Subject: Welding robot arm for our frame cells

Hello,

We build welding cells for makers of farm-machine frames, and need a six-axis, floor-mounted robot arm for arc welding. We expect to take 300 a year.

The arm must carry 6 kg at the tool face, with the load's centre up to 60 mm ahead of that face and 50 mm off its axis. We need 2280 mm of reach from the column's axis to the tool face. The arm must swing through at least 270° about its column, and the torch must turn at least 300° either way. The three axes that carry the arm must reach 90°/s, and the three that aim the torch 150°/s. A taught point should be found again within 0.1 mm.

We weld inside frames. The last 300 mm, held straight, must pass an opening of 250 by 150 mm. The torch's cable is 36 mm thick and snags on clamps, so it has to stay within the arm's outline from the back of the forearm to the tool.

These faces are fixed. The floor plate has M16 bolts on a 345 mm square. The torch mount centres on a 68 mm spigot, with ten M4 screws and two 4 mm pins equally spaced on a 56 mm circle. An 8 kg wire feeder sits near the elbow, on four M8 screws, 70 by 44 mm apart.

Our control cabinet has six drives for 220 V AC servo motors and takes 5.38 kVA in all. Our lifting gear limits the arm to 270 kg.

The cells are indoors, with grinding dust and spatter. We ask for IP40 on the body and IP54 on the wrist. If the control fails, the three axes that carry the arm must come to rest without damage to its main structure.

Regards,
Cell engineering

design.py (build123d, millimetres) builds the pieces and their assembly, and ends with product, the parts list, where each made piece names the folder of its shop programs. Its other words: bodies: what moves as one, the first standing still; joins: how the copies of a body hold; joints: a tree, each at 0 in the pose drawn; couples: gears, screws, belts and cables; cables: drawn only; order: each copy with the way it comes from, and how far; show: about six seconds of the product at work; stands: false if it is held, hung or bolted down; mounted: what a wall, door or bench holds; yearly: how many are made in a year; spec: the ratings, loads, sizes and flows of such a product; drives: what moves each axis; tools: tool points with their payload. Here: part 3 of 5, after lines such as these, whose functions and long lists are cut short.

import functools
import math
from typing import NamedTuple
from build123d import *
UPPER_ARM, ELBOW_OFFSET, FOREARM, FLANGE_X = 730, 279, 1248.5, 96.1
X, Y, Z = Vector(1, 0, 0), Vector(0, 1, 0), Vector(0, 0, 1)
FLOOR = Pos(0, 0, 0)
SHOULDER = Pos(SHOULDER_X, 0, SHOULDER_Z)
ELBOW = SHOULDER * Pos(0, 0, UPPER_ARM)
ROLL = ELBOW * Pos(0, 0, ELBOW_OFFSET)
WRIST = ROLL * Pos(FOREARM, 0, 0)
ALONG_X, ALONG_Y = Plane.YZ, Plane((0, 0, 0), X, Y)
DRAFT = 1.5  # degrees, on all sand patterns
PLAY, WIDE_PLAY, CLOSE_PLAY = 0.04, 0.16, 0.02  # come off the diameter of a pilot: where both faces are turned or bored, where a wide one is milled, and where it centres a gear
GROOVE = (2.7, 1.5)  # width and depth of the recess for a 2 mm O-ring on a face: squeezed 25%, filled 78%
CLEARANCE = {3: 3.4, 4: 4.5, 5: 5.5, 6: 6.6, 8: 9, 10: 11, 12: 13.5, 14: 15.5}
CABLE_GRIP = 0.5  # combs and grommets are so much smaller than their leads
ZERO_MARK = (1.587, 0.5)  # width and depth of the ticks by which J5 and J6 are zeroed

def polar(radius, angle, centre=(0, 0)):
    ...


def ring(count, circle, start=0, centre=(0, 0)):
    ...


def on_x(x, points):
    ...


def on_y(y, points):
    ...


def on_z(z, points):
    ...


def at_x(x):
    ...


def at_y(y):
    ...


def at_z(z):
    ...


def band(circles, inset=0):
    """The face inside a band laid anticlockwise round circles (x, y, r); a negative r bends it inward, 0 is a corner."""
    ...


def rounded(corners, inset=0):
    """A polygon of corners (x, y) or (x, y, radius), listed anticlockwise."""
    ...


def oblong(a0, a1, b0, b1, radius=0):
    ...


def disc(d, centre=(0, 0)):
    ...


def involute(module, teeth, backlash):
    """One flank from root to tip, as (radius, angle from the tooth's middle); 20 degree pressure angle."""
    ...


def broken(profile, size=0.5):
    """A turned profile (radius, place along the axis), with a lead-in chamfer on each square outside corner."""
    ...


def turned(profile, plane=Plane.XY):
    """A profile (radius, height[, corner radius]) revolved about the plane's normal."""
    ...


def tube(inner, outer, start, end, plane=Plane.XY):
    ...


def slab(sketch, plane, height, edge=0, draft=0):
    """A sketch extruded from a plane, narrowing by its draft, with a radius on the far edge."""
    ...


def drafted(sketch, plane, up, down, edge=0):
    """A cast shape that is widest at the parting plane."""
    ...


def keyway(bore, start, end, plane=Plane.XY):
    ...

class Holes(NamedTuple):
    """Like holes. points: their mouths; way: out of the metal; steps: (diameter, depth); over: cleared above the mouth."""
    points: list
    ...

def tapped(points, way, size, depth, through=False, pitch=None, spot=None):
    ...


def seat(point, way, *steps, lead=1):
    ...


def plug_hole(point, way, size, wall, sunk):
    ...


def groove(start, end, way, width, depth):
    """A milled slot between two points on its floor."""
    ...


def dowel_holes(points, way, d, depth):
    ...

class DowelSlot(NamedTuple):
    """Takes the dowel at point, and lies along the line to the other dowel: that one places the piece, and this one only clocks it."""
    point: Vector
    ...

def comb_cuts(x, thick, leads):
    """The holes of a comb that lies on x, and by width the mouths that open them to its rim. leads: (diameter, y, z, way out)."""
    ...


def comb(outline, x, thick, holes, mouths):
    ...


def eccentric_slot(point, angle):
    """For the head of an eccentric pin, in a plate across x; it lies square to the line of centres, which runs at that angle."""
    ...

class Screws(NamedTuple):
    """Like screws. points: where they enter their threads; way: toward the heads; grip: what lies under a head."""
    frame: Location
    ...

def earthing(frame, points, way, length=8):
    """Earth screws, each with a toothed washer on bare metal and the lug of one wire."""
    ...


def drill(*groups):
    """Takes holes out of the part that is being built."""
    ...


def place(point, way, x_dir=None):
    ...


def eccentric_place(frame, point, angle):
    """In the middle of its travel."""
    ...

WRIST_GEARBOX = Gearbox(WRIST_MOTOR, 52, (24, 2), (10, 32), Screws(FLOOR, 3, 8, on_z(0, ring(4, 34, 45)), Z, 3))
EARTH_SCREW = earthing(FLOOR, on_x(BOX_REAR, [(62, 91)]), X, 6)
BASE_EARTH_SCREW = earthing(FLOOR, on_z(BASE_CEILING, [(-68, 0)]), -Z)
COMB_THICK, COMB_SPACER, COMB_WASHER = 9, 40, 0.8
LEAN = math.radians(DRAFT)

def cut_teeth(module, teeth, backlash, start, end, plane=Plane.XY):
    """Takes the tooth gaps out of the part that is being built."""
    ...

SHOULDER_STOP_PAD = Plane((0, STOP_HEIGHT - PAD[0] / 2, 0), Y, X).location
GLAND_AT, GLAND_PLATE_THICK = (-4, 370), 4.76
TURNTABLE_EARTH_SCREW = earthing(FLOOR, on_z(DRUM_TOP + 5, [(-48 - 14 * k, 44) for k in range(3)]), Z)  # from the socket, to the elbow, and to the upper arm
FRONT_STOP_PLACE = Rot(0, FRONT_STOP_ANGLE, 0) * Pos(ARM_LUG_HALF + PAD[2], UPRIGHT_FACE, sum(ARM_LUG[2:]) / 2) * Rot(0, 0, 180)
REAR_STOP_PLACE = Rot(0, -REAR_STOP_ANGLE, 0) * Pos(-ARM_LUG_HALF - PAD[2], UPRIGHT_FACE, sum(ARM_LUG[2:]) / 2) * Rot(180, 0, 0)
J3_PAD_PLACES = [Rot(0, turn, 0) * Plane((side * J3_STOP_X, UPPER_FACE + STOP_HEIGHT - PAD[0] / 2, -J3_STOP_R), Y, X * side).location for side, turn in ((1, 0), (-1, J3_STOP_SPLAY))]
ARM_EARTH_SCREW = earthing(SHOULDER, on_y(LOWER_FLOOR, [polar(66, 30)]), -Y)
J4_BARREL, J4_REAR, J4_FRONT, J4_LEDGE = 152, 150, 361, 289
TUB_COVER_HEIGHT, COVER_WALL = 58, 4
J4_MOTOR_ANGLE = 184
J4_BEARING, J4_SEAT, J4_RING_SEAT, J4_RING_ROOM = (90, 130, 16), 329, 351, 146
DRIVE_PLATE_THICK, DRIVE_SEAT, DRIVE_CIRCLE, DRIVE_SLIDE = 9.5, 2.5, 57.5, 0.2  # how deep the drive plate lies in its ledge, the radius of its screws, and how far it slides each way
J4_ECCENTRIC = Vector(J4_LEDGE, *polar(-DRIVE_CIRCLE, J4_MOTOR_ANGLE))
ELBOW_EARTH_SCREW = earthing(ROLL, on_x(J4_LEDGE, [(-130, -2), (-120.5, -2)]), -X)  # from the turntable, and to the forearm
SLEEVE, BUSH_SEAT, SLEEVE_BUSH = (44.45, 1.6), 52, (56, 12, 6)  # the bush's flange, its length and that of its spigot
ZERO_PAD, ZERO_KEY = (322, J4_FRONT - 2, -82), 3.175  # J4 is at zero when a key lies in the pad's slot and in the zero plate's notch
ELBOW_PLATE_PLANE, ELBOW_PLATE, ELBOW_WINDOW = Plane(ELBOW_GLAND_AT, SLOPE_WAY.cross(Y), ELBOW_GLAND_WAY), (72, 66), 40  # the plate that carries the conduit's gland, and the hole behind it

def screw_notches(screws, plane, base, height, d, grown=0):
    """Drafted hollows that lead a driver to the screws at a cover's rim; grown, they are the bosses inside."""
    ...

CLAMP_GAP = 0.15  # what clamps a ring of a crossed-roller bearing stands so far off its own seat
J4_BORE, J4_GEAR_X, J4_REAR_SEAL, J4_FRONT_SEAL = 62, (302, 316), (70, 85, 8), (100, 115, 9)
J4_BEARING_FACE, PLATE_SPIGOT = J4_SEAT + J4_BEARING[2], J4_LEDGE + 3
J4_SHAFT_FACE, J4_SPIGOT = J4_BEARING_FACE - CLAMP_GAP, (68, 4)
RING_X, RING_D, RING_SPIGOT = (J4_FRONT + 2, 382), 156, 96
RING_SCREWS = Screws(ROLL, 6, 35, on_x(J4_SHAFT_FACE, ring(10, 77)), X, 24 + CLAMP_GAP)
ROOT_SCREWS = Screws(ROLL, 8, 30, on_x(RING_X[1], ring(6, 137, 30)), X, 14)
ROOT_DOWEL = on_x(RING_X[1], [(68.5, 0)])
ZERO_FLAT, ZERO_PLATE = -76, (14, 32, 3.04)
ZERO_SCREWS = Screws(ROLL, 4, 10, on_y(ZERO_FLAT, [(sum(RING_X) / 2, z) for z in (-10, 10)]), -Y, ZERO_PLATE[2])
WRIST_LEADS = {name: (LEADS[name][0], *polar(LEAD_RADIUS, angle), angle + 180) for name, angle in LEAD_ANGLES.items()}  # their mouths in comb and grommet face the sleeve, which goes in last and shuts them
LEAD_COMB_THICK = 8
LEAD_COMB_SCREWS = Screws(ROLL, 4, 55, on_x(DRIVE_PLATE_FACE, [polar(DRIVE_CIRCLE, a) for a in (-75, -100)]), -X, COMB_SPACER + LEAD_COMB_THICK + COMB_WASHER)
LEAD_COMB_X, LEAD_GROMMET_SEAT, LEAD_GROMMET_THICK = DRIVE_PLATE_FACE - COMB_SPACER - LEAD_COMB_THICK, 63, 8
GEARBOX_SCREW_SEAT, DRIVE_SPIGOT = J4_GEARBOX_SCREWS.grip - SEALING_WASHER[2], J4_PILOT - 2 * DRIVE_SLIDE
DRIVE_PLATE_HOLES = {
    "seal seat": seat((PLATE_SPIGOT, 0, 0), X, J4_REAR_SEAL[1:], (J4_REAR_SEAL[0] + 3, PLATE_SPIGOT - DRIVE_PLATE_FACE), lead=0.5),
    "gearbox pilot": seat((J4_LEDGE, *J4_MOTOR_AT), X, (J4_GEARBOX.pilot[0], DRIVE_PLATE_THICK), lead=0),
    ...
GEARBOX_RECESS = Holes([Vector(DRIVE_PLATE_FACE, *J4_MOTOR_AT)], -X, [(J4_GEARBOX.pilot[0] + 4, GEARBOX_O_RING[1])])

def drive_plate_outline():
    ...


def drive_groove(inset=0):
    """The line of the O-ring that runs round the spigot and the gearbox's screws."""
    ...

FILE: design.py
def make_drive_plate():
    with BuildPart() as part:
        add(slab(drive_plate_outline() - eccentric_slot(J4_ECCENTRIC, J4_MOTOR_ANGLE), at_x(J4_LEDGE), -DRIVE_PLATE_THICK))
        add(tube(0, DRIVE_SPIGOT, J4_LEDGE, PLATE_SPIGOT, ALONG_X))
        add(slab(drive_groove(-GROOVE[0] / 2) - drive_groove(GROOVE[0] / 2), at_x(J4_LEDGE), -GROOVE[1]), mode=Mode.SUBTRACT)
        drill(*DRIVE_PLATE_HOLES.values(), GEARBOX_RECESS)
    return part.part

def make_drive_o_ring():
    """Drawn as it lies in its groove."""
    path = (at_x(J4_LEDGE - GROOVE[1] / 2) * drive_groove()).outer_wire()
    with BuildPart() as part:
        sweep(Plane(path @ 0, z_dir=path % 0) * disc(2), path)
    return part.part


LEAD_COMB_HOLES, LEAD_COMB_MOUTHS = comb_cuts(LEAD_COMB_X, LEAD_COMB_THICK, WRIST_LEADS.values())
LEAD_COMB_HOLES.append(LEAD_COMB_SCREWS._replace(grip=COMB_SPACER + LEAD_COMB_THICK).clear()._replace(steps=[(CLEARANCE[4], LEAD_COMB_THICK)]).reversed())


def lead_comb_outline():
    """Hollowed for the sleeve; it holds the wrist leads where they begin to twist."""
    return band([(*polar(31, -178), 7.5), (*polar(DRIVE_CIRCLE, -105), 8), (*polar(DRIVE_CIRCLE, -72), 8), (*polar(31, -60), 7.5), (0, 0, -SLEEVE[0] / 2 - 0.6)])


def make_lead_comb():
    return comb(lead_comb_outline(), LEAD_COMB_X, LEAD_COMB_THICK, LEAD_COMB_HOLES, LEAD_COMB_MOUTHS)


def make_lead_grommet():
    """Grips the sleeve and the wrist leads in the motor housing's neck; slit from its bore to each hole, so that the leads go in with their plugs on."""
    with BuildPart() as part:
        with BuildSketch():
            Circle(LEAD_GROMMET_SEAT / 2 + 0.3)
            Circle(SLEEVE[0] / 2 - 0.55, mode=Mode.SUBTRACT)
            for d, y, z, way in WRIST_LEADS.values():
                with Locations(Pos(y, z) * Rot(0, 0, way)):
                    Circle((d - CABLE_GRIP) / 2, mode=Mode.SUBTRACT)
                    Rectangle(10, 0.4, align=(Align.MIN, Align.CENTER), mode=Mode.SUBTRACT)
        extrude(amount=LEAD_GROMMET_THICK)
    return part.part


def roll_ring_profile():
    (rear, front), recess, hub, spigot = RING_X, (J4_SPIGOT[0] / 2, J4_BEARING_FACE + J4_SPIGOT[1]), J4_FRONT_SEAL[0] / 2, (RING_SPIGOT - PLAY) / 2
    return broken([(J4_BORE / 2, recess[1]), recess, (recess[0], J4_BEARING_FACE), (hub, J4_BEARING_FACE), (hub, rear), (RING_D / 2, rear), (RING_D / 2, front), (spigot, front), (spigot, front + 3), (J4_BORE / 2, front + 3)], 0.8)


RING_HOLES = {
    "shaft screws": RING_SCREWS.clear(RING_X[1] + 3 - J4_SHAFT_FACE - RING_SCREWS.grip),
    "dowel hole": dowel_holes(ROOT_DOWEL, X, 6, 9),
    "tube threads": ROOT_SCREWS.tap(RING_X[1] - RING_X[0]),
    "zero plate threads": ZERO_SCREWS.tap(),
}


def make_roll_ring():
    with BuildPart() as part:
        add(turned(roll_ring_profile(), ALONG_X))
        add(slab(oblong(RING_X[0] - 5, RING_X[1] + 5, -25, 25), at_y(ZERO_FLAT), 5), mode=Mode.SUBTRACT)
        drill(*RING_HOLES.values())
    return part.part


def make_zero_plate():
    with BuildPart() as part:
        with BuildSketch(at_y(ZERO_FLAT)):
            with Locations((sum(RING_X) / 2, 0)):
                RectangleRounded(*ZERO_PLATE[:2], 2)
                with Locations((-ZERO_PLATE[0] / 2, 0)):
                    RectangleRounded(12, ZERO_KEY, 0.5, mode=Mode.SUBTRACT)
        extrude(amount=ZERO_PLATE[2])
        drill(ZERO_SCREWS.clear())
    return part.part


def sleeve_bush_profile():
    (flange, length, spigot), bore, socket = SLEEVE_BUSH, SLEEVE[0] / 2 - SLEEVE[1] - 0.1, SLEEVE[0] / 2 + 0.125
    return broken([(bore, -spigot), (BUSH_SEAT / 2 + 0.03, -spigot), (BUSH_SEAT / 2 + 0.03, 0), (flange / 2, 0), (flange / 2, length), (socket, length), (socket, 2), (bore, 2)], 1.2)


def make_sleeve_bush():
    with BuildPart() as part:
        add(turned(sleeve_bush_profile()))
    return part.part


# ================================================================ forearm tube
TUBE_END = 710
TUBE_FLANK = [(412, 77, 8), (426, 71, 20), (470, 65, 200), (560, 58, 400), (688, 52, 3)]
SCOOP, SCOOP_R = [(478, 54), (TUBE_END - 18, 37)], 28
NOSE_SCREWS = Screws(ROLL, 8, 30, on_x(TUBE_END, ring(4, 96, 45)), -X, 18)
NOSE_DOWELS = on_x(TUBE_END, [(0, -45), (0, 45)])
TUBE_HOLES = {
    "pilot": seat((RING_X[1], 0, 0), -X, (RING_SPIGOT, 4)),
    "root": ROOT_SCREWS.clear().reversed(),
    "nose": NOSE_SCREWS.clear().reversed(),
    "dowels": dowel_holes(NOSE_DOWELS, X, 6, 9),
    "root dowel": dowel_holes(ROOT_DOWEL, -X, 6, 9),
}


def scoops(grown=0):
    """Four long flutes with rounded rear ends; what stands between them are the ribs."""
    (x0, r0), (x1, r1), r = *SCOOP, SCOOP_R + grown
    length = math.hypot(x1 - x0, r1 - r0)
    with BuildPart() as flute:
        with BuildSketch(Plane.XZ):
            with BuildLine():
                Spline((0, -62 - 2 * grown), (0.62 * r, -44 - grown), (r, 0), tangents=((1, 0), (0, 1)))
                Polyline((r, 0), (r, length + 8), (0, length + 8), (0, -62 - 2 * grown))
            make_face()
        revolve(axis=Axis.Z)
    flute = place((x0, 0, r0 + SCOOP_R), (x1 - x0, 0, r1 - r0), (r0 - r1, 0, x1 - x0)) * flute.part
    flute = flute.split(at_x(x1), Keep.BOTTOM)
    return [Rot(45 + 90 * k, 0, 0) * flute for k in range(4)]


def tube_outside(stock=0):
    start, end = RING_X[1] - stock, TUBE_END + stock
    with BuildPart() as part:
        add(turned([(0, start), (77, start), *((r, x, blend) for x, r, blend in TUBE_FLANK), (56, TUBE_END - 19, 1.5), (56, end), (0, end)], ALONG_X))
        add(scoops(), mode=Mode.SUBTRACT)
        for point in ROOT_SCREWS.points:  # screw pockets
            way = Vector(0, point.Y, point.Z).normalized()
            with BuildSketch(Plane(point + X * ROOT_SCREWS.grip, way, X)):
                with Locations((8, 0)):
                    SlotOverall(32, 16)
            extrude(amount=130, mode=Mode.SUBTRACT)
    return part.part


def tube_room():
    """The wall follows the flutes."""
    with BuildPart() as part:
        add(turned([(0, RING_X[1] - 30), (45, RING_X[1] - 30), (45, 398), (54, 410, 8), (54, 520, 200), (45.5, TUBE_END - 28, 4), (31, TUBE_END - 16, 4), (31, TUBE_END + 30), (0, TUBE_END + 30)], ALONG_X))
        add(scoops(5.5), mode=Mode.SUBTRACT)
    return part.part


def make_forearm_tube():
    with BuildPart() as part:
        add(tube_outside())
        add(tube_room(), mode=Mode.SUBTRACT)
        drill(*TUBE_HOLES.values())
    return part.part


# ================================================================ wrist motor housing and its cover, about the wrist centre
HOUSING_REAR, HOUSING_STEP, HOUSING_FRONT = TUBE_END - FOREARM, -251, -180
HOUSING_HALF, HOUSING_FAR, NECK_Y, HOUSING_WALL, HOUSING_NECK = 57, 38, -70, 5.5, 22
SLEEVE_X = (J4_REAR + 3, FOREARM + HOUSING_STEP - HOUSING_WALL - 3)  # 1 of end play in each bush
SEAT_ANGLE, SEAT_Y = 12, -146
COVER_SEAT = Plane((HOUSING_FRONT, SEAT_Y, 0), polar(1, -SEAT_ANGLE) + (0,), polar(1, -90 - SEAT_ANGLE) + (0,))
COVER_GASKET, COVER_LENGTH = 1, 364
COVER_PLACE = WRIST * COVER_SEAT.offset(COVER_GASKET).location
COVER_HOLES = [(a, b) for a in (-9, -174, -353) for b in (-50, 50)]
COVER_SCREW = Screws(FLOOR, 4, 14, on_z(0, COVER_HOLES), Z, 5)
COVER_SCREWS = Screws(WRIST, 4, 14, [COVER_SEAT.from_local_coords(p) for p in COVER_SCREW.points], COVER_SEAT.z_dir, COVER_SCREW.grip + COVER_GASKET)
COVER_OPENING, MOTOR_RELIEF, RELIEF_DEPTH = (-342, -18, -45, 45), (-164, -40, -47.5, 47.5, 8), 16  # the opening is milled wider where the motors pass
FOREARM_EARTH_AT = -348  # along the seat
FOREARM_EARTH_SCREW = earthing(WRIST, [COVER_SEAT.from_local_coords((FOREARM_EARTH_AT, 0))], COVER_SEAT.z_dir)
COVER_CROWN = [(-COVER_LENGTH, 5), (-313, 75, 10), (-138, 48, 500), (-19, 22, 8), (-15, 5)]  # along the seat, above it
FRONT_OPENING, FRONT_CORNER, FRONT_DEPTH = (-134.7, -75.5, -47.5, 47.5), 7.5, 19  # milled in one set-up with the beam's dowel holes
ROOT_FRONT, ROOT_FLANGE, BEAM_Y = -144, -174, (-134.5, -79)
LONG_BEAM_SCREWS = Screws(WRIST, 4, 45, on_x(HOUSING_FRONT, [(-139, 42), (-139, 16), *((y, z) for y in (-123, -101, -80) for z in (-52, 52))]), X, ROOT_FRONT - HOUSING_FRONT)
SHORT_BEAM_SCREWS = Screws(WRIST, 4, 14, on_x(HOUSING_FRONT, [(-139, -2), (-139, -34)]), X, ROOT_FLANGE - HOUSING_FRONT)
BEAM_DOWELS = on_x(HOUSING_FRONT, [(-90.5, -52), (-139, 29)])  # the second has a hole to drive it out
HOUSING_HOLES = {
    "tube": NOSE_SCREWS.tap().seen_from(WRIST, ROLL),
    "tube dowel": dowel_holes(NOSE_DOWELS[:1], -X, 6, 9).seen_from(WRIST, ROLL),
    "tube dowel's slot": DowelSlot(*(p - X * FOREARM for p in NOSE_DOWELS[::-1]), -X, 6, 9),
    "long": LONG_BEAM_SCREWS.tap(),
    "short": SHORT_BEAM_SCREWS.tap(),
    "beam dowels": dowel_holes(BEAM_DOWELS, X, 4, 7),
    "cover": COVER_SCREWS.tap(),
    "earth": FOREARM_EARTH_SCREW.tap(),
    "grommet": Holes([Vector(HOUSING_REAR, 0, 0)], -X, [(LEAD_GROMMET_SEAT, HOUSING_NECK)], lead=1),
    "bush": seat((HOUSING_STEP, 0, 0), X, (BUSH_SEAT, HOUSING_WALL), lead=0),
}


def seat_y(x):
    return SEAT_Y + (HOUSING_FRONT - x) * math.tan(math.radians(SEAT_ANGLE))


def housing_section(inset=0):
    """Square behind the cover, and round about the torch cable's way."""
    low, high = ([(-170, s * (HOUSING_HALF - 8), 8), (NECK_Y + 4, s * (HOUSING_HALF - 30), 30)] for s in (-1, 1))
    return band([*low, (HOUSING_FAR - 48, 0, 48), *high[::-1]], inset)


def housing_outside(stock=0):
    with BuildPart() as part:
        add(slab(housing_section(), at_x(HOUSING_REAR - stock), HOUSING_FRONT - HOUSING_REAR + 2 * stock))
        add(turned([(0, HOUSING_REAR - stock), (56, HOUSING_REAR - stock), (56, HOUSING_REAR + 19, 3), (34, HOUSING_REAR + 24), (0, HOUSING_REAR + 24)], ALONG_X))
        add(slab(rounded([(HOUSING_STEP, 60), (HOUSING_STEP, NECK_Y, 12), (0, NECK_Y), (0, 60)]), at_z(-70), 140), mode=Mode.SUBTRACT)
        split(bisect_by=COVER_SEAT.offset(stock), keep=Keep.BOTTOM)
    return part.part


def front_opening(stock=0):
    return at_x(HOUSING_FRONT - FRONT_DEPTH) * oblong(*(v + stock * side for v, side in zip(FRONT_OPENING, (1, -1, 1, -1))), FRONT_CORNER - stock)


def motor_relief():
    return COVER_SEAT.offset(-RELIEF_DEPTH) * oblong(*MOTOR_RELIEF)


def housing_room(stock=0):
    """Room for the wrist motors, and the torch cable's way along the axis."""
    half, far, rear = HOUSING_HALF - 2, HOUSING_FAR + 5, HOUSING_REAR + HOUSING_NECK
    plan = [(rear, far), (rear, seat_y(rear) + 13, 4), (HOUSING_FRONT - 15, seat_y(HOUSING_FRONT - 15) + 13, 4), (HOUSING_FRONT - 15, FRONT_OPENING[1]), (HOUSING_STEP - HOUSING_WALL, FRONT_OPENING[1], 17), (HOUSING_STEP - HOUSING_WALL, far)]
    with BuildPart() as part:
        add(slab(rounded(plan), at_z(-half), 2 * half))
        add(slab(housing_section(HOUSING_WALL), at_x(HOUSING_REAR), 400), mode=Mode.INTERSECT)
        add(slab(oblong(*COVER_OPENING, 8), COVER_SEAT.offset(-16), 36))
        extrude(front_opening(stock), FRONT_DEPTH + 20, X)
        add(tube(0, LEAD_GROMMET_SEAT - 6, HOUSING_REAR - 20, rear + 1, ALONG_X))
        add(tube(0, BUSH_SEAT - 5, HOUSING_STEP - 20, HOUSING_STEP + 20, ALONG_X))
    return part.part


def make_motor_housing():
    with BuildPart() as part:
        add(housing_outside())
        add(housing_room(), mode=Mode.SUBTRACT)
        extrude(motor_relief(), RELIEF_DEPTH, COVER_SEAT.z_dir, mode=Mode.SUBTRACT)
        drill(*HOUSING_HOLES.values())
    return part.part


def make_cable_sleeve():
    with BuildPart() as part:
        add(tube(SLEEVE[0] - 2 * SLEEVE[1], SLEEVE[0], *SLEEVE_X, ALONG_X))
    return part.part


def cover_shell(wall, low):
    """The forearm cover's outer shape, or with a wall the room inside it."""
    (rear, _), (a1, h1, r1), (a2, h2, r2), (a3, h3, r3), (front, _) = COVER_CROWN
    lean = (a1 - rear) / (h1 - 2)
    profile = [(rear + 1.3 * wall + (low - 2) * lean, low), (front - wall + (5 - low) * 0.1, low), (a3 - wall, h3 - wall, r3 - wall / 2), (a2, h2 - wall, r2), (a1 + 0.6 * wall, h1 - 1.1 * wall, r1 - wall / 2)]
    with BuildPart() as part:
        add(slab(rounded(profile), at_y(70), 140))
        add(slab(oblong(-COVER_LENGTH - 20, 20, wall - HOUSING_HALF, HOUSING_HALF - wall), at_z(low), 100, draft=1.2), mode=Mode.INTERSECT)
        fillet([e for e in part.edges() if abs(e.center().Y) > 40 and e.bounding_box().max.Z > low + 1], 6.5 - wall)
    return part.part


def cover_outside(stock=0):
    with BuildPart() as part:
        add(slab(oblong(-COVER_LENGTH - 1, 0, -HOUSING_HALF - 0.7, HOUSING_HALF + 0.7, 6), at_z(COVER_SCREW.grip), -COVER_SCREW.grip - stock))
        add(cover_shell(0, 2))
        add(screw_notches(COVER_SCREW, Plane.XY, COVER_SCREW.grip, 90, 15), mode=Mode.SUBTRACT)
    return part.part


def cover_room():
    with BuildPart() as part:
        add(cover_shell(COVER_WALL, -4))
        add(screw_notches(COVER_SCREW, Plane.XY, -5, 100, 14.5, COVER_WALL), mode=Mode.SUBTRACT)
    return part.part


def make_forearm_cover():
    with BuildPart() as part:
        add(cover_outside())
        add(cover_room(), mode=Mode.SUBTRACT)
        drill(COVER_SCREW.clear())
    return part.part


def make_cover_gasket():
    with BuildPart() as part:
        with BuildSketch():
            add(oblong(-COVER_LENGTH, -1, -HOUSING_HALF, HOUSING_HALF, 6))
            add([oblong(*COVER_OPENING, 8), oblong(*MOTOR_RELIEF), oblong(FOREARM_EARTH_AT - 6, COVER_OPENING[0] + 10, -7, 7, 4)], mode=Mode.SUBTRACT)
            with Locations(*COVER_HOLES):
                Circle(CLEARANCE[4] / 2, mode=Mode.SUBTRACT)
        extrude(amount=COVER_GASKET)
    return part.part


# ================================================================ wrist drive: two spur pairs, coaxial shafts, three bevel pairs
# The metal faces of the wrist's grease rooms, and the screws that reach into them, are sealed with flange sealant, which has no piece
SHAFT_Y = -111
SHAFT_AXIS = Plane((0, SHAFT_Y, 0), Y, X)
SPUR_MODULE, SPUR_PINION, SPUR_WHEEL, SPUR_BACKLASH = 1, 20, 36, 0.01
WRIST_MOTOR_ANGLES = (65, -65)  # J5, J6
WRIST_MOTORS = [polar(SPUR_MODULE * (SPUR_PINION + SPUR_WHEEL) / 2, a, (SHAFT_Y, 0)) for a in WRIST_MOTOR_ANGLES]
J5_GEARBOX, J6_GEARBOX = 10, 5
BEVEL_MODULE, BEVEL_PINION, BEVEL_RING, MITRE_MODULE, MITRE_TEETH = 1.5, 20, 60, 1.25, 20
RING_BACK, PINION_BACK, MITRE_BACK = 23, 57, 23  # from each pair's apex to the shoulders; a shim lies between shoulder and gear
# The bevel pairs are lapped. Their shims are ground or picked in steps of 0.01 to the measured seats, for 0.02 of backlash a mesh: J5 is left 3.4 minutes of play, J6 5.2
BEVEL_BACKLASH, SHIM, GEAR_SHIM = 0.01, 0.5, 1.2
NIP = 0.01  # hub and spacer are ground to the bearing that they get, whose inner ring then stands so far proud: it is clamped, and the ring gear lies flat
CROSS_ROLLER, MOTOR_PLATE_THICK = (80, 96, 8), 6.35
GEARBOX_FACE = HOUSING_FRONT - MOTOR_PLATE_THICK
CHAMBER_FLOOR, CARTRIDGE, ROD, ROD_WAY = -148, 34, 9.525, 10.2
ROD_FLAT = (ROD / 2 - 0.5, 6.35)  # from the axis, and length. The J6 wheel and the mitre gears are set by a screw on such a flat, and bonded with retaining compound (40 N m, against 7 at the peak)
J5_WHEEL_X, J6_WHEEL_X = (-161, -153), (-170.3, -162.3)
SHAFT_BEARING, CROSS_BEARING = (17, 30, 7), (12, 32, 10)  # the cross shaft's bear 3.1 kN at rest, and J6's peak torque asks 1.95 at most
BUSH = (ROD + 0.03, 11.91, 9.5, 17.5, 1.2)  # bore, outside, length, flange, its thickness
CARTRIDGE_EARS = [(-115, -23.2), (-115, 23.2)]
CARTRIDGE_SCREWS = Screws(WRIST, 4, 12, on_x(CHAMBER_FLOOR, CARTRIDGE_EARS), -X, 4)
MOTOR_PLATE_SCREWS = Screws(WRIST, 4, 14, on_x(HOUSING_FRONT, [(-126, -41), (-126, 41), (-82, 0)]), -X, MOTOR_PLATE_THICK)
WRIST_ECCENTRICS = on_x(HOUSING_FRONT, [polar(-34, a, (SHAFT_Y, 0)) for a in WRIST_MOTOR_ANGLES])  # each lies on the line of centres of one spur pair, and sets its backlash to 0.02 at the tightest place
GEARBOX_SCREWS = WRIST_GEARBOX.screws._replace(frame=WRIST, points=[Vector(GEARBOX_FACE, y + p.X, z + p.Y) for y, z in WRIST_MOTORS for p in WRIST_GEARBOX.screws.points], way=X)
GEARBOX_PLACES = [WRIST * place((GEARBOX_FACE, *centre), X, Z) for centre in WRIST_MOTORS]
WRIST_MOTOR_PLACES = [spot * Pos(0, 0, -WRIST_GEARBOX.length) for spot in GEARBOX_PLACES]
PINION_TURNS = [a + 180 for a in WRIST_MOTOR_ANGLES]  # a tooth faces the wheel
OUTPUT_PLACES = [WRIST * Plane((GEARBOX_FACE, *centre), Y, X).location * Rot(0, 0, turn) for centre, turn in zip(WRIST_MOTORS, PINION_TURNS)]
PINION_PLACES = [OUTPUT_PLACES[0] * Pos(0, 0, J5_WHEEL_X[0] - 9.5 - GEARBOX_FACE), OUTPUT_PLACES[1] * Pos(0, 0, J6_WHEEL_X[1] + 9.5 - GEARBOX_FACE) * Rot(180, 0, 0)]


WRIST_PINION_PROFILE = broken([(5, 0), (8.5, 0), (8.5, 9), (10.95, 9), (10.95, 18), (5, 18)], 0.3)
WRIST_PINION_HOLE = tapped([Vector(-8.5, 0, 4.5)], -X, 3, 4.5, True)


@functools.cache
def make_wrist_pinion():
    with BuildPart() as part:
        add(turned(WRIST_PINION_PROFILE))
        cut_teeth(SPUR_MODULE, SPUR_PINION, SPUR_BACKLASH, 9, 18)
        add(keyway(10, 0, 18), mode=Mode.SUBTRACT)
        drill(WRIST_PINION_HOLE)
    return part.part


MOTOR_PLATE_HOLES = {
    "gearbox pilots": Holes(on_x(HOUSING_FRONT, WRIST_MOTORS), X, [(WRIST_GEARBOX.pilot[0], MOTOR_PLATE_THICK)], fit=True, lead=0.3),
    "gearbox screws": GEARBOX_SCREWS.clear(MOTOR_PLATE_THICK - GEARBOX_SCREWS.grip),
    "fixing holes": MOTOR_PLATE_SCREWS.sliding().reversed(),
}
MOTOR_PLATE = (FRONT_OPENING[0] + 1.3, FRONT_OPENING[1] - 1.5, FRONT_OPENING[2] + 1.5, FRONT_OPENING[3] - 1.5, FRONT_CORNER - 1.5)


def motor_plate_slots():
    return [eccentric_slot(*pin) for pin in zip(WRIST_ECCENTRICS, WRIST_MOTOR_ANGLES)]


def make_motor_plate():
    with BuildPart() as part:
        add(slab(oblong(*MOTOR_PLATE) - motor_plate_slots(), at_x(HOUSING_FRONT), -MOTOR_PLATE_THICK))
        drill(*MOTOR_PLATE_HOLES.values())
    return part.part


WHEEL_TIP, NOSE, NOSE_FLAT, NOSE_END = SPUR_MODULE * (SPUR_WHEEL + 2) / 2 - 0.05, 15, 7, -MITRE_BACK - BUSH[4] - 0.05
NOSE_R = NOSE / 2 + 0.012  # the bevel pinions are pressed on, so that flat and set screw only clock them
HOLLOW_SHAFT_PROFILE = broken([(BUSH[1] / 2 - 0.01, J5_WHEEL_X[0]), (WHEEL_TIP, J5_WHEEL_X[0]), (WHEEL_TIP, J5_WHEEL_X[1]), (9.9, J5_WHEEL_X[1]), (9.9, CHAMBER_FLOOR), (8.495, CHAMBER_FLOOR), (8.495, -PINION_BACK - 0.1), (NOSE_R, -PINION_BACK - 0.1), (NOSE_R, NOSE_END), (BUSH[1] / 2 - 0.01, NOSE_END),
                               (BUSH[1] / 2 - 0.01, NOSE_END - 10), (ROD_WAY / 2, NOSE_END - 10), (ROD_WAY / 2, J5_WHEEL_X[0] + 10), (BUSH[1] / 2 - 0.01, J5_WHEEL_X[0] + 10)], 0.3)


def make_hollow_shaft():
    with BuildPart() as part:
        add(turned(HOLLOW_SHAFT_PROFILE, SHAFT_AXIS))
        cut_teeth(SPUR_MODULE, SPUR_WHEEL, SPUR_BACKLASH, *J5_WHEEL_X, SHAFT_AXIS)
        add(slab(oblong(-PINION_BACK - 0.1, 0, -10, 10), at_y(SHAFT_Y - NOSE_FLAT), 5), mode=Mode.SUBTRACT)
    return part.part


ROD_X, WHEEL_SET_X, MITRE_SET, ROD_HUB = (HOUSING_FRONT + 1, -9), HOUSING_FRONT + 5.3, MITRE_BACK - 5.7, 9
MITRE_TURN = 90 / MITRE_TEETH  # a quarter of a pitch, so that two like gears mesh
J6_WHEEL_PROFILE = broken([(ROD / 2 + 0.01, ROD_X[0]), (ROD_HUB, ROD_X[0]), (ROD_HUB, J6_WHEEL_X[0]), (WHEEL_TIP, J6_WHEEL_X[0]), (WHEEL_TIP, J6_WHEEL_X[1]), (ROD / 2 + 0.01, J6_WHEEL_X[1])], 0.3)
J6_WHEEL_HOLE = tapped([Vector(WHEEL_SET_X, SHAFT_Y - ROD_HUB, 0)], -Y, 4, 5, True)
MITRE_HOLE = tapped([Vector(ROD_HUB, 0, MITRE_SET)], X, 4, 5, True)
ROD_FLATS = [on_y(SHAFT_Y - ROD_FLAT[0], [(x, -10), (x, 10)]) for x in (WHEEL_SET_X, -MITRE_SET)]


def make_j6_wheel():
    with BuildPart() as part:
        add(turned(J6_WHEEL_PROFILE, SHAFT_AXIS))
        cut_teeth(SPUR_MODULE, SPUR_WHEEL, SPUR_BACKLASH, *J6_WHEEL_X, SHAFT_AXIS)
        drill(J6_WHEEL_HOLE)
    return part.part


def make_drive_rod():
    with BuildPart() as part:
        add(tube(0, ROD, *ROD_X, SHAFT_AXIS))
        add([groove(*flat, -Y, ROD_FLAT[1], 2) for flat in ROD_FLATS], mode=Mode.SUBTRACT)
    return part.part


def make_bush():
    bore, outside, length, flange, thick = BUSH
    return turned([(bore / 2, -thick), (flange / 2, -thick), (flange / 2, 0), (outside / 2, 0), (outside / 2, length - thick), (bore / 2, length - thick)])


CARTRIDGE_FRONT, COLLAR_X = -PINION_BACK, CHAMBER_FLOOR - CARTRIDGE_SCREWS.grip
CARTRIDGE_BORE, CARTRIDGE_SEAT_R = 25, SHAFT_BEARING[1] / 2
CARTRIDGE_SHOULDERS = CHAMBER_FLOOR + SHAFT_BEARING[2], CARTRIDGE_FRONT - SHAFT_BEARING[2]
CARTRIDGE_PROFILE = broken([(CARTRIDGE_SEAT_R, COLLAR_X), (30, COLLAR_X), (30, CHAMBER_FLOOR), ((CARTRIDGE - PLAY) / 2, CHAMBER_FLOOR), ((CARTRIDGE - PLAY) / 2, CARTRIDGE_FRONT - 0.5), (CARTRIDGE_SEAT_R, CARTRIDGE_FRONT - 0.5),
                            (CARTRIDGE_SEAT_R, CARTRIDGE_SHOULDERS[1]), (CARTRIDGE_BORE / 2, CARTRIDGE_SHOULDERS[1]), (CARTRIDGE_BORE / 2, CARTRIDGE_SHOULDERS[0]), (CARTRIDGE_SEAT_R, CARTRIDGE_SHOULDERS[0])], 0.4)


def collar_outline():
    return band([(*CARTRIDGE_EARS[0], 5), (SHAFT_Y, 0, 19.5), (*CARTRIDGE_EARS[1], 5), (SHAFT_Y, 0, 19.5)])


def make_cartridge():
    with BuildPart() as part:
        add(turned(CARTRIDGE_PROFILE, SHAFT_AXIS))
        add(slab(disc(70, (SHAFT_Y, 0)) - collar_outline(), at_x(COLLAR_X), CARTRIDGE_SCREWS.grip), mode=Mode.SUBTRACT)
        drill(CARTRIDGE_SCREWS.clear())
    return part.part


def bevel_gear(module, teeth, mate, width, turn, closing):
    """A straight bevel gear with its apex at the origin and its axis along +z; closing: the rest of its profile."""
    cone = math.atan2(teeth, mate)
    reach, virtual = module * teeth / 2 / math.sin(cone), teeth / math.cos(cone)

    def spot(height, scale=1.0):
        return scale * (reach * math.sin(cone) + height * math.cos(cone)), scale * (reach * math.cos(cone) - height * math.sin(cone))
    flank = [(r - module * virtual / 2, a * virtual / teeth) for r, a in involute(module, virtual, BEVEL_BACKLASH)]
    (h0, a0), (h1, a1) = flank[-2:]
    flank[-1] = (1.3 * module, a1 + (a1 - a0) * 0.3 * module / (h1 - h0))
    gap = [(h, a - math.pi / teeth) for h, a in flank[::-1]] + [(h, math.pi / teeth - a) for h, a in flank]
    small, back = 1 - width / reach, 1.1 * spot(-1.25 * module)[1]
    far = [Vector(*polar(spot(h)[0] / spot(h)[1] * back, math.degrees(a)), back) for h, a in gap]
    near = [p * 0.4 for p in far]
    cutter = Solid(Shell([Face(Wire.make_polygon(corners)) for corners in (near, far, *([near[k - 1], near[k], far[k], far[k - 1]] for k in range(len(far))))]))
    with BuildPart() as part:
        add(turned([spot(-1.6 * module, small), spot(module, small), spot(module), spot(-2 * module), *closing(spot(-1.6 * module, small), spot(-2 * module))]))
        add([Rot(0, 0, turn + 360 * k / teeth) * cutter for k in range(teeth)], mode=Mode.SUBTRACT)
    return part.part


GEAR_BORE, GEAR_SEAT, GEAR_WEB, GEAR_CIRCLE = 50, 85, 6, ring(8, 59, 22.5)
GEAR_HOLES = Holes(on_z(RING_BACK - GEAR_WEB, GEAR_CIRCLE), -Z, [(CLEARANCE[4], GEAR_WEB)])
PINION_SET_Z = PINION_BACK - 5
BEVEL_PINION_HOLE = tapped([Vector(12, 0, PINION_SET_Z)], X, 4, 6, True)


@functools.cache
def make_ring_gear():
    web, back = RING_BACK - GEAR_WEB, RING_BACK - GEAR_SHIM
    with BuildPart() as part:
        add(bevel_gear(BEVEL_MODULE, BEVEL_RING, BEVEL_PINION, 11, 0, lambda inner, outer: [(outer[0], back - 0.5), (GEAR_SEAT / 2, back - 0.5), (GEAR_SEAT / 2, back), (GEAR_BORE / 2, back), (GEAR_BORE / 2, web), (inner[0], web)]))
        drill(GEAR_HOLES)
    return part.part


def make_gear_shim():
    with BuildPart() as part:
        with BuildSketch():
            Circle(GEAR_SEAT / 2)
            Circle(GEAR_BORE / 2 + 0.2, mode=Mode.SUBTRACT)
            with Locations(*GEAR_CIRCLE):
                Circle(CLEARANCE[4] / 2, mode=Mode.SUBTRACT)
        extrude(amount=GEAR_SHIM)
    return part.part


@functools.cache
def make_bevel_pinion():
    with BuildPart() as part:
        add(bevel_gear(BEVEL_MODULE, BEVEL_PINION, BEVEL_RING, 11, 180 / BEVEL_PINION, lambda inner, outer: [(12, outer[1] + 0.3), (12, PINION_BACK - 1), (9.9, PINION_BACK - 1), (9.9, PINION_BACK - SHIM), (0, PINION_BACK - SHIM), (0, inner[1])]))
        add(slab(disc(NOSE) & oblong(-10, NOSE_FLAT + 0.02, -10, 10), Plane.XY, 60), mode=Mode.SUBTRACT)
        drill(BEVEL_PINION_HOLE)
    return part.part


@functools.cache
def make_mitre_gear():
    with BuildPart() as part:
        add(bevel_gear(MITRE_MODULE, MITRE_TEETH, MITRE_TEETH, 5.5, MITRE_TURN, lambda inner, outer: [(ROD_HUB, outer[1] + 0.2), (ROD_HUB, MITRE_BACK - 1), (7.5, MITRE_BACK - 1), (7.5, MITRE_BACK - SHIM), (0, MITRE_BACK - SHIM), (0, inner[1])]))
        add(tube(0, ROD + 0.02, 0, 30), mode=Mode.SUBTRACT)
        drill(MITRE_HOLE)
    return part.part


# ================================================================ side beam and J5
BEAM_HALF, BEAM_HEAD, BEAM_PARTING = 47, 124, -100
CAP_ANGLE, CAP_REAR, CAP_THICK, CAP_GASKET = 11, -59.5, 13, 0.5
CAP_SEAT = Plane((0, BEAM_Y[0] - CAP_REAR * math.sin(math.radians(CAP_ANGLE)), 0), polar(1, CAP_ANGLE) + (0,), polar(1, CAP_ANGLE - 90) + (0,))
CAP_PLACE = WRIST * CAP_SEAT.offset(CAP_GASKET).location
CAP_HOLES, CAP_PLUG_AT = ring(8, 110), (20, 19)
CAP_SCREW = Screws(FLOOR, 4, 10, on_z(0, CAP_HOLES), Z, 4)
CAP_SCREWS = Screws(WRIST, 4, 10, [CAP_SEAT.from_local_coords(p) for p in CAP_SCREW.points], CAP_SEAT.z_dir, CAP_SCREW.grip + CAP_GASKET)
BEARING_RING, RING_CIRCLE, GEAR_ROOM = (122, 9), ring(8, 108, 22.5), 92.6
J5_BEARING_Y = SHAFT_Y + RING_BACK
RING_SCREW = Screws(FLOOR, 4, 12, on_z(0, RING_CIRCLE), Z, 4.8)
J5_RING_SCREWS = Screws(WRIST, 4, 12, on_y(BEAM_Y[1], RING_CIRCLE), Y, RING_SCREW.grip)
BEAM_PLUG = ((-162, -112, 1 - HOUSING_HALF), -Z)
J5_ZERO_ANGLE, J5_ZERO_PLATE, J5_ZERO_FLAT, J5_ZERO_SEAT = 51, (18, 11, 1.9), 61.3, 6.5  # its notch meets the J6 housing's tick at J5 = 20 degrees
J5_ZERO_WAY = Vector(*on_y(0, [polar(1, J5_ZERO_ANGLE)]))
J5_ZERO_PLANE = Plane(J5_ZERO_WAY * J5_ZERO_FLAT + Y * (BEAM_Y[1] - J5_ZERO_SEAT), Y.cross(J5_ZERO_WAY), J5_ZERO_WAY)
J5_ZERO_SCREW = Screws(FLOOR, 3, 6, on_z(0, [(-5, 0), (5, 0)]), Z, J5_ZERO_PLATE[2])
J5_ZERO_SCREWS = J5_ZERO_SCREW.moved(WRIST, J5_ZERO_PLANE.location)
BEAM_HOLES = {
    "bearing": seat((0, BEAM_Y[1], 0), Y, (CROSS_ROLLER[1], BEAM_Y[1] - J5_BEARING_Y), (GEAR_ROOM, 20), lead=0.5),
    "ring": J5_RING_SCREWS.tap(),
    "cartridge": seat((CHAMBER_FLOOR, SHAFT_Y, 0), -X, (CARTRIDGE, 107), lead=0.5),
    "cartridge screws": CARTRIDGE_SCREWS.tap(),
    "plate": MOTOR_PLATE_SCREWS.tap(),
    "long": LONG_BEAM_SCREWS.clear().reversed(),
    "short": SHORT_BEAM_SCREWS.clear().reversed(),
    "eccentrics": dowel_holes(WRIST_ECCENTRICS, -X, 4, 7),
    "dowel's slot": DowelSlot(*BEAM_DOWELS, -X, 4, 7),
    "open dowel": Holes(BEAM_DOWELS[1:], -X, [(4, 7), (3.8, ROOT_FRONT - HOUSING_FRONT)], fit=True, lead=0.3),
    "zero plate": J5_ZERO_SCREWS.tap(),
    "cap": CAP_SCREWS.tap(),
    "plug": plug_hole(*BEAM_PLUG, 10, 27, 1),
}


def gear_chamber():
    """Holds both spur pairs and the cartridge's collar."""
    (upper, lower), (low_ear, high_ear) = WRIST_MOTORS, CARTRIDGE_EARS
    return band([(SHAFT_Y, 0, 20.5), (*low_ear, 8), (*lower, 12.5), (*upper, 12.5), (*high_ear, 8)])


def beam_outside(stock=0):
    parting, root = at_y(BEAM_PARTING), at_x(HOUSING_FRONT - stock)
    with BuildPart() as part:
        add(drafted(oblong(ROOT_FRONT - 10, 0, -BEAM_HALF - 0.5, BEAM_HALF + 0.5, 4), parting, BEAM_PARTING - BEAM_Y[0], BEAM_Y[1] - 1 - BEAM_PARTING, 3))
        add(drafted(disc(BEAM_HEAD + 1), parting, BEAM_PARTING - BEAM_Y[0], BEAM_Y[1] + stock - BEAM_PARTING))
        add(slab(oblong(BEAM_Y[0] - 0.4, NECK_Y - 1, -HOUSING_HALF, HOUSING_HALF, 4), root, ROOT_FRONT - HOUSING_FRONT + stock))
        add(slab(oblong(SEAT_Y + 1, -120, -HOUSING_HALF, HOUSING_HALF, 4), root, ROOT_FLANGE - HOUSING_FRONT + stock))
        add(slab(oblong(SEAT_Y + 1, -120, 10, HOUSING_HALF, 4), root, ROOT_FRONT - HOUSING_FRONT + stock))
        add(slab(oblong(-167, -147, -27, -9, 4), at_y(BEAM_Y[0]), 5, 2, 10))  # swelling over the spur wheel
        add(slab(oblong(CAP_REAR - 8, 80, -80, 80), CAP_SEAT.offset(stock), 40), mode=Mode.SUBTRACT)
    return part.part

def beam_room():
    with BuildPart() as part:
        add(tube(0, GEAR_ROOM + 1, -150, BEAM_Y[1] - 19, ALONG_Y))
        add(tube(0, GEAR_ROOM - 5, -140, BEAM_Y[1] + 20, ALONG_Y))
        for low in (-40, 23):  # hollows beside the shafts
            add(slab(oblong(-136, -70, low, low + 17, 6), at_y(BEAM_Y[0] + 6), -70))
    return part.part


def make_side_beam():
    with BuildPart() as part:
        add(beam_outside())
        add(beam_room(), mode=Mode.SUBTRACT)
        add(slab(gear_chamber(), at_x(CHAMBER_FLOOR), HOUSING_FRONT - CHAMBER_FLOOR), mode=Mode.SUBTRACT)
        add(slab(oblong(-20, 20, -J5_ZERO_SEAT, 10), J5_ZERO_PLANE, 5), mode=Mode.SUBTRACT)
        drill(*BEAM_HOLES.values())
    return part.part


def make_wrist_zero_plate():
    with BuildPart() as part:
        with BuildSketch():
            RectangleRounded(*J5_ZERO_PLATE[:2], 1.5)
            with Locations((0, J5_ZERO_PLATE[1] / 2)):
                RectangleRounded(ZERO_MARK[0], 6, 0.4, mode=Mode.SUBTRACT)
        extrude(amount=J5_ZERO_PLATE[2])
        drill(J5_ZERO_SCREW.clear())
    return part.part


def cap_outline():
    return band([(0, 0, 62.5), (CAP_REAR + 3, 43, 2), (CAP_REAR + 3, -43, 2)])


CAP_FACET = Plane((CAP_REAR, 0, 5), Y, polar(1, 90 + CAP_ANGLE)[:1] + (0,) + polar(1, 90 + CAP_ANGLE)[1:])
CAP_PIECE_HOLES = [CAP_SCREW.clear(), plug_hole((*CAP_PLUG_AT, CAP_THICK - 2), Z, 16, CAP_THICK - 2, 2)._replace(over=0)]
CAP_NOTCH, CAP_NOTCHES = 9.525, [on_z(CAP_SCREW.grip, [(1.4 * x, 1.4 * y), (x, y)]) for x, y in CAP_HOLES]  # open to the rim
CAP_POCKET = (88, 4)


def make_wrist_cap():
    with BuildPart() as part:
        add(slab(cap_outline(), Plane.XY, CAP_THICK))
        chamfer(part.faces().sort_by(Axis.Z)[-1].edges(), 1.5)
        split(bisect_by=CAP_FACET, keep=Keep.BOTTOM)
        add(tube(0, CAP_POCKET[0], 0, CAP_POCKET[1]), mode=Mode.SUBTRACT)
        add([groove(*notch, Z, CAP_NOTCH, CAP_THICK) for notch in CAP_NOTCHES], mode=Mode.SUBTRACT)
        drill(*CAP_PIECE_HOLES)
    return part.part


def make_cap_gasket():
    with BuildPart() as part:
        with BuildSketch():
            add(cap_outline())
            Circle(48, mode=Mode.SUBTRACT)
            with Locations(*CAP_HOLES):
                Circle(CLEARANCE[4] / 2, mode=Mode.SUBTRACT)
        extrude(amount=CAP_GASKET)
    return part.part


WRIST_SEAL = (80, 90, 5)
BEARING_RING_PROFILE = broken([(45.6, -1), (48 - PLAY / 2, -1), (48 - PLAY / 2, CLAMP_GAP), (BEARING_RING[0] / 2, CLAMP_GAP), (BEARING_RING[0] / 2, BEARING_RING[1]), (45, BEARING_RING[1]), (45, 4), (43.5, 4), (43.5, 1), (45.6, 1)], 0.6)


RING_TICK = on_z(BEARING_RING[1] - ZERO_MARK[1], [(0, 47), (0, 59)])


def make_bearing_ring():
    with BuildPart() as part:
        add(turned(BEARING_RING_PROFILE))
        add(groove(*RING_TICK, Z, *ZERO_MARK), mode=Mode.SUBTRACT)
        drill(RING_SCREW.clear(BEARING_RING[1] - RING_SCREW.grip))
    return part.part


BODY_SIDE, HUB_FACE = (-69, -45), -66
HUB_NOSE, HUB_END, HUB_SPIGOT = 40, -PINION_BACK - 2, J5_BEARING_Y - 3.5  # the nose carries a bearing close behind the J6 pinion
JOURNAL = CROSS_ROLLER[0] / 2 - 0.005


def hub_profile():
    pilot, back, (_, outside, width) = (GEAR_BORE - PLAY) / 2, J5_BEARING_Y + NIP, CROSS_BEARING
    bore = [(outside / 2, HUB_END), (outside / 2, HUB_END - width), (outside / 2 - 2, HUB_END - width), (outside / 2 - 2, J5_BEARING_Y + width), (outside / 2, J5_BEARING_Y + width), (outside / 2, HUB_SPIGOT)]
    return broken([(pilot, HUB_SPIGOT), (pilot, back), (JOURNAL, back), (JOURNAL, J5_BEARING_Y + 8), (42.4, J5_BEARING_Y + 8), (42.4, J5_BEARING_Y + 10), (JOURNAL, J5_BEARING_Y + 10), (JOURNAL, HUB_FACE),
                   (HUB_NOSE / 2, HUB_FACE), (HUB_NOSE / 2, HUB_END), *bore], 0.4)


HUB_SCREWS = Screws(WRIST, 4, 40, on_y(HUB_FACE, GEAR_CIRCLE), -Y, HUB_FACE - J5_BEARING_Y + GEAR_WEB)
HUB_HOLES = Holes(on_y(HUB_FACE, GEAR_CIRCLE), Y, [(CLEARANCE[4], HUB_FACE - J5_BEARING_Y)])


def make_wrist_hub():
    with BuildPart() as part:
        add(turned(hub_profile(), ALONG_Y))
        drill(HUB_HOLES)
    return part.part


CROSS_SHAFT_PROFILE = broken([(0, SHAFT_Y + 9), (ROD / 2, SHAFT_Y + 9), (ROD / 2, J5_BEARING_Y + 0.1), (5.995, J5_BEARING_Y + 0.1), (5.995, HUB_END), (8.5, HUB_END), (8.5, -PINION_BACK), (NOSE_R, -PINION_BACK), (NOSE_R, -36), (0, -36)], 0.3)
CROSS_SHAFT_FLAT = on_x(-ROD_FLAT[0], [(SHAFT_Y + MITRE_SET, z) for z in (-10, 10)])


def make_cross_shaft():
    with BuildPart() as part:
        add(turned(CROSS_SHAFT_PROFILE, ALONG_Y))
        add(slab(oblong(-PINION_BACK, -30, -10, 10), at_x(-NOSE_FLAT), -5), mode=Mode.SUBTRACT)
        add(groove(*CROSS_SHAFT_FLAT, -X, ROD_FLAT[1], 2), mode=Mode.SUBTRACT)
    return part.part


# ================================================================ wrist body and J6
BODY_X, BODY_DRUM, J6_HOUSING_FACE, J6_PILOT = (2, 44), 120, 63.5, 98
J6_BEARING_X = J6_HOUSING_FACE - 1 - CROSS_ROLLER[2]
REAR_SEAL, FLANGE_BORE, FLANGE_NOSE, FLANGE_STEP, TOOL_CIRCLE = (50, 58, 4), 44, 68, FLANGE_X - 6.5, 56
J6_RING_TURN, J6_ROOM = 22.5, (94, 9)  # the J6 ring has a screw at its top; diameter and floor of the milled room for the ring gear
J6_RING_CIRCLE, J6_DOWELS = ring(8, 108), on_x(BODY_X[1], ring(2, 108, 3 * J6_RING_TURN))  # the dowels keep the J6 bevel pair as it was shimmed
J6_RING_SCREWS = Screws(WRIST, 4, 35, on_x(BODY_X[1], J6_RING_CIRCLE), X, J6_HOUSING_FACE - BODY_X[1] + RING_SCREW.grip)
LUG_SCREWS = Screws(WRIST, 4, 30, on_x(BODY_X[1], [(y, s * z) for y, z in ((-62, 46), (-51, 54)) for s in (-1, 1)]), X, J6_HOUSING_FACE - BODY_X[1])
J6_GEAR_SCREWS = Screws(WRIST, 4, 14, on_x(RING_BACK, GEAR_CIRCLE), -X, GEAR_WEB)
BODY_HOLES = {
    "hub": seat((0, BODY_SIDE[0], 0), -Y, (CROSS_ROLLER[0], HUB_FACE - BODY_SIDE[0]), lead=0.5),
    "pinion": Holes([Vector(0, HUB_FACE, 0)], -Y, [(HUB_NOSE + 1, HUB_END + 1 - HUB_FACE), (36, 33.5)]),
    "hub screws": HUB_SCREWS.tap(),
    "pilot": seat((BODY_X[1], 0, 0), X, (J6_PILOT, 3.2), lead=0.5),
    "ring": J6_RING_SCREWS.tap(),
    "dowels": dowel_holes(J6_DOWELS, X, 4, 7),
    "lugs": LUG_SCREWS.tap(),
    "seal": seat((BODY_X[0], 0, 0), -X, (REAR_SEAL[1], REAR_SEAL[2]), (52, 9), lead=0),
}


def body_outside(stock=0):
    front = BODY_X[1] + stock
    with BuildPart() as part:
        add(slab(band([(0, 0, 60.5), (front + 10, -60, 2), (front + 10, 60, 2)]), at_y(BODY_SIDE[1] + 2), BODY_SIDE[1] + 2 - BODY_SIDE[0] + stock))
        split(bisect_by=Plane((0, BODY_SIDE[1], 0), Z, (-math.sin(LEAN), math.cos(LEAN), 0)), keep=Keep.BOTTOM)
        add(turned([(0, BODY_X[0]), (BODY_DRUM / 2 - 0.7, BODY_X[0], 8), (BODY_DRUM / 2 + 0.7, front + 10), (0, front + 10)], ALONG_X))
        add(slab(oblong(-50, -30, -47, 47), at_x(front + 2), 10 - front - 2, draft=DRAFT))  # fills the corners between plate and drum
        add(tube(0, 48, -50, -25, ALONG_Y).split(Plane((BODY_X[0], -29.5, 0), Z, (math.sin(LEAN), -math.cos(LEAN), 0))))  # boss over the J6 pinion
        split(bisect_by=at_x(front), keep=Keep.BOTTOM)
    return part.part


def body_room(stock=0):
    """Room for the J6 ring gear."""
    radius, floor = J6_ROOM[0] / 2 - stock, J6_ROOM[1] + stock
    with BuildPart() as part:
        add(turned([(0, -25), (23, -25), (23, floor), (radius, floor, stock), (radius, BODY_X[1] + 25), (0, BODY_X[1] + 25)], ALONG_X))
    return part.part


def make_wrist_body():
    with BuildPart() as part:
        add(body_outside())
        add(body_room(), mode=Mode.SUBTRACT)
        drill(*BODY_HOLES.values())
    return part.part


J6_HOUSING_HOLES = [seat((J6_HOUSING_FACE, 0, 0), X, (CROSS_ROLLER[1], J6_HOUSING_FACE - J6_BEARING_X), (GEAR_ROOM, J6_HOUSING_FACE - BODY_X[1] + 3), lead=0.5),
                    Holes(on_x(J6_HOUSING_FACE, J6_RING_CIRCLE), X, [(CLEARANCE[4], J6_HOUSING_FACE - BODY_X[1])]), LUG_SCREWS.clear(),
                    Holes(J6_DOWELS[1:], -X, [(4, J6_HOUSING_FACE - BODY_X[1])], fit=True).reversed(), DowelSlot(*J6_DOWELS, -X, 4, 7)]


J5_TICK = on_y(BODY_SIDE[0] + ZERO_MARK[1], [(x, 32) for x in (BODY_X[1] + 3, J6_HOUSING_FACE + 1)])


def j6_housing_outline():
    return band([(0, 0, 62), (-52, 52, 8.5), (BODY_SIDE[0] + 6, 46, 6), (BODY_SIDE[0] + 6, -46, 6), (-52, -52, 8.5)])


def make_j6_housing():
    with BuildPart() as part:
        add(slab(j6_housing_outline(), at_x(BODY_X[1]), J6_HOUSING_FACE - BODY_X[1]))
        add(tube(0, J6_PILOT - WIDE_PLAY, BODY_X[1] - 3, BODY_X[1], ALONG_X))
        add(groove(*J5_TICK, -Y, *ZERO_MARK), mode=Mode.SUBTRACT)
        drill(*J6_HOUSING_HOLES)
    return part.part


SPACER_PROFILE = broken([(CROSS_ROLLER[0] / 2 + 0.02, RING_BACK), (GEAR_SEAT / 2, RING_BACK), (GEAR_SEAT / 2, J6_BEARING_X), (CROSS_ROLLER[0] / 2 + 0.02, J6_BEARING_X)], 0.3)
FLANGE_PROFILE = broken([(FLANGE_BORE / 2, BODY_X[0]), ((GEAR_BORE - PLAY) / 2, BODY_X[0]), ((GEAR_BORE - PLAY) / 2, RING_BACK + NIP), (JOURNAL, RING_BACK + NIP), (JOURNAL, J6_HOUSING_FACE - 1), (42.4, J6_HOUSING_FACE - 1), (42.4, J6_HOUSING_FACE + 1), (JOURNAL, J6_HOUSING_FACE + 1),
                         (JOURNAL, FLANGE_STEP), (FLANGE_NOSE / 2 - 0.01, FLANGE_STEP), (FLANGE_NOSE / 2 - 0.01, FLANGE_X), (FLANGE_BORE / 2, FLANGE_X)], 0.6)
FLANGE_TICK = on_x(FLANGE_STEP - ZERO_MARK[1], [polar(radius, 90 + J6_RING_TURN) for radius in (42, 36.5)])  # meets the bearing ring's tick at J6 = 0
TOOL_POINTS = on_x(FLANGE_X, ring(12, TOOL_CIRCLE))
FLANGE_HOLES = [tapped([p for k, p in enumerate(TOOL_POINTS) if k % 6 != 3], X, 4, 10), dowel_holes(TOOL_POINTS[3::6], X, 4, 7), J6_GEAR_SCREWS.tap()]  # tool face: ten M4 and two 4 H7 on a circle of 56, pilot 68 h7


def make_spacer():
    with BuildPart() as part:
        add(turned(SPACER_PROFILE, ALONG_X))
    return part.part


def make_flange():
    with BuildPart() as part:
        add(turned(FLANGE_PROFILE, ALONG_X))
        add(groove(*FLANGE_TICK, X, *ZERO_MARK), mode=Mode.SUBTRACT)
        drill(*FLANGE_HOLES)
    return part.part


# ================================================================ places
J5_BEVEL_PLACE = WRIST * place((0, SHAFT_Y, 0), -X, -Y)
J5_GEAR_PLACE = WRIST * place((0, SHAFT_Y, 0), Y, -X)
J6_BEVEL_PLACE = WRIST * place((0, 0, 0), -Y, -X)
WRIST_BEARING_PLACES = [WRIST * place((0, J5_BEARING_Y, 0), Y), WRIST * place((J6_BEARING_X, 0, 0), X)]
BEARING_RING_PLACES = [WRIST * place((0, BEAM_Y[1], 0), Y, X), WRIST * place((J6_HOUSING_FACE, 0, 0), X, Y) * Rot(0, 0, J6_RING_TURN)]
SHAFT_BEARING_PLACES = [WRIST * place((x, SHAFT_Y, 0), X) for x in (CHAMBER_FLOOR, CARTRIDGE_FRONT - SHAFT_BEARING[2])]
CROSS_BEARING_PLACES = [WRIST * place((0, y, 0), Y) for y in (J5_BEARING_Y, HUB_END - CROSS_BEARING[2])]
ROD_SET_PLACES = [WRIST * place((WHEEL_SET_X, SHAFT_Y - ROD_FLAT[0] - 4, 0), -Y), *(spot * place((ROD_FLAT[0] + 4, 0, MITRE_SET), X) for spot in (J5_BEVEL_PLACE, J5_GEAR_PLACE))]
RING_GEAR_PLACES = [J5_GEAR_PLACE, WRIST * place((0, 0, 0), X, Y)]
J4_BEARING_PLACE = ROLL * place((J4_SEAT, 0, 0), X)
EARTH_SCREWS = {  # each with the way that its lug's barrel points
    "Earth screw": (EARTH_SCREW, Z), "Turntable earth screw": (TURNTABLE_EARTH_SCREW, Vector(*polar(1, -35))), "Elbow earth screw": (ELBOW_EARTH_SCREW, -Z),
    "Forearm earth screw": (FOREARM_EARTH_SCREW, COVER_SEAT.x_dir), "Base earth screw": (BASE_EARTH_SCREW, Y), "Arm earth screw": (ARM_EARTH_SCREW, Vector(-0.5, 0, math.sqrt(0.75))),
}
EARTH_POINTS = [(name, point) for name, (screws, _) in EARTH_SCREWS.items() for point in screws.points]
EARTH_PLACES = [screws.frame * place(point, screws.way, -barrel) for screws, barrel in EARTH_SCREWS.values() for point in screws.points]
ECCENTRIC_PLACES = [eccentric_place(ROLL, J4_ECCENTRIC, J4_MOTOR_ANGLE), *(eccentric_place(WRIST, *pin) for pin in zip(WRIST_ECCENTRICS, WRIST_MOTOR_ANGLES))]
ANGLED_GLAND_PLANE = ELBOW_PLATE_PLANE.offset(GLAND_PLATE_THICK)
STOP_PAD_PLACES = [SHOULDER * FRONT_STOP_PLACE * SHOULDER_STOP_PAD, *(ELBOW * spot for spot in J3_PAD_PLACES), SHOULDER * REAR_STOP_PLACE * SHOULDER_STOP_PAD]
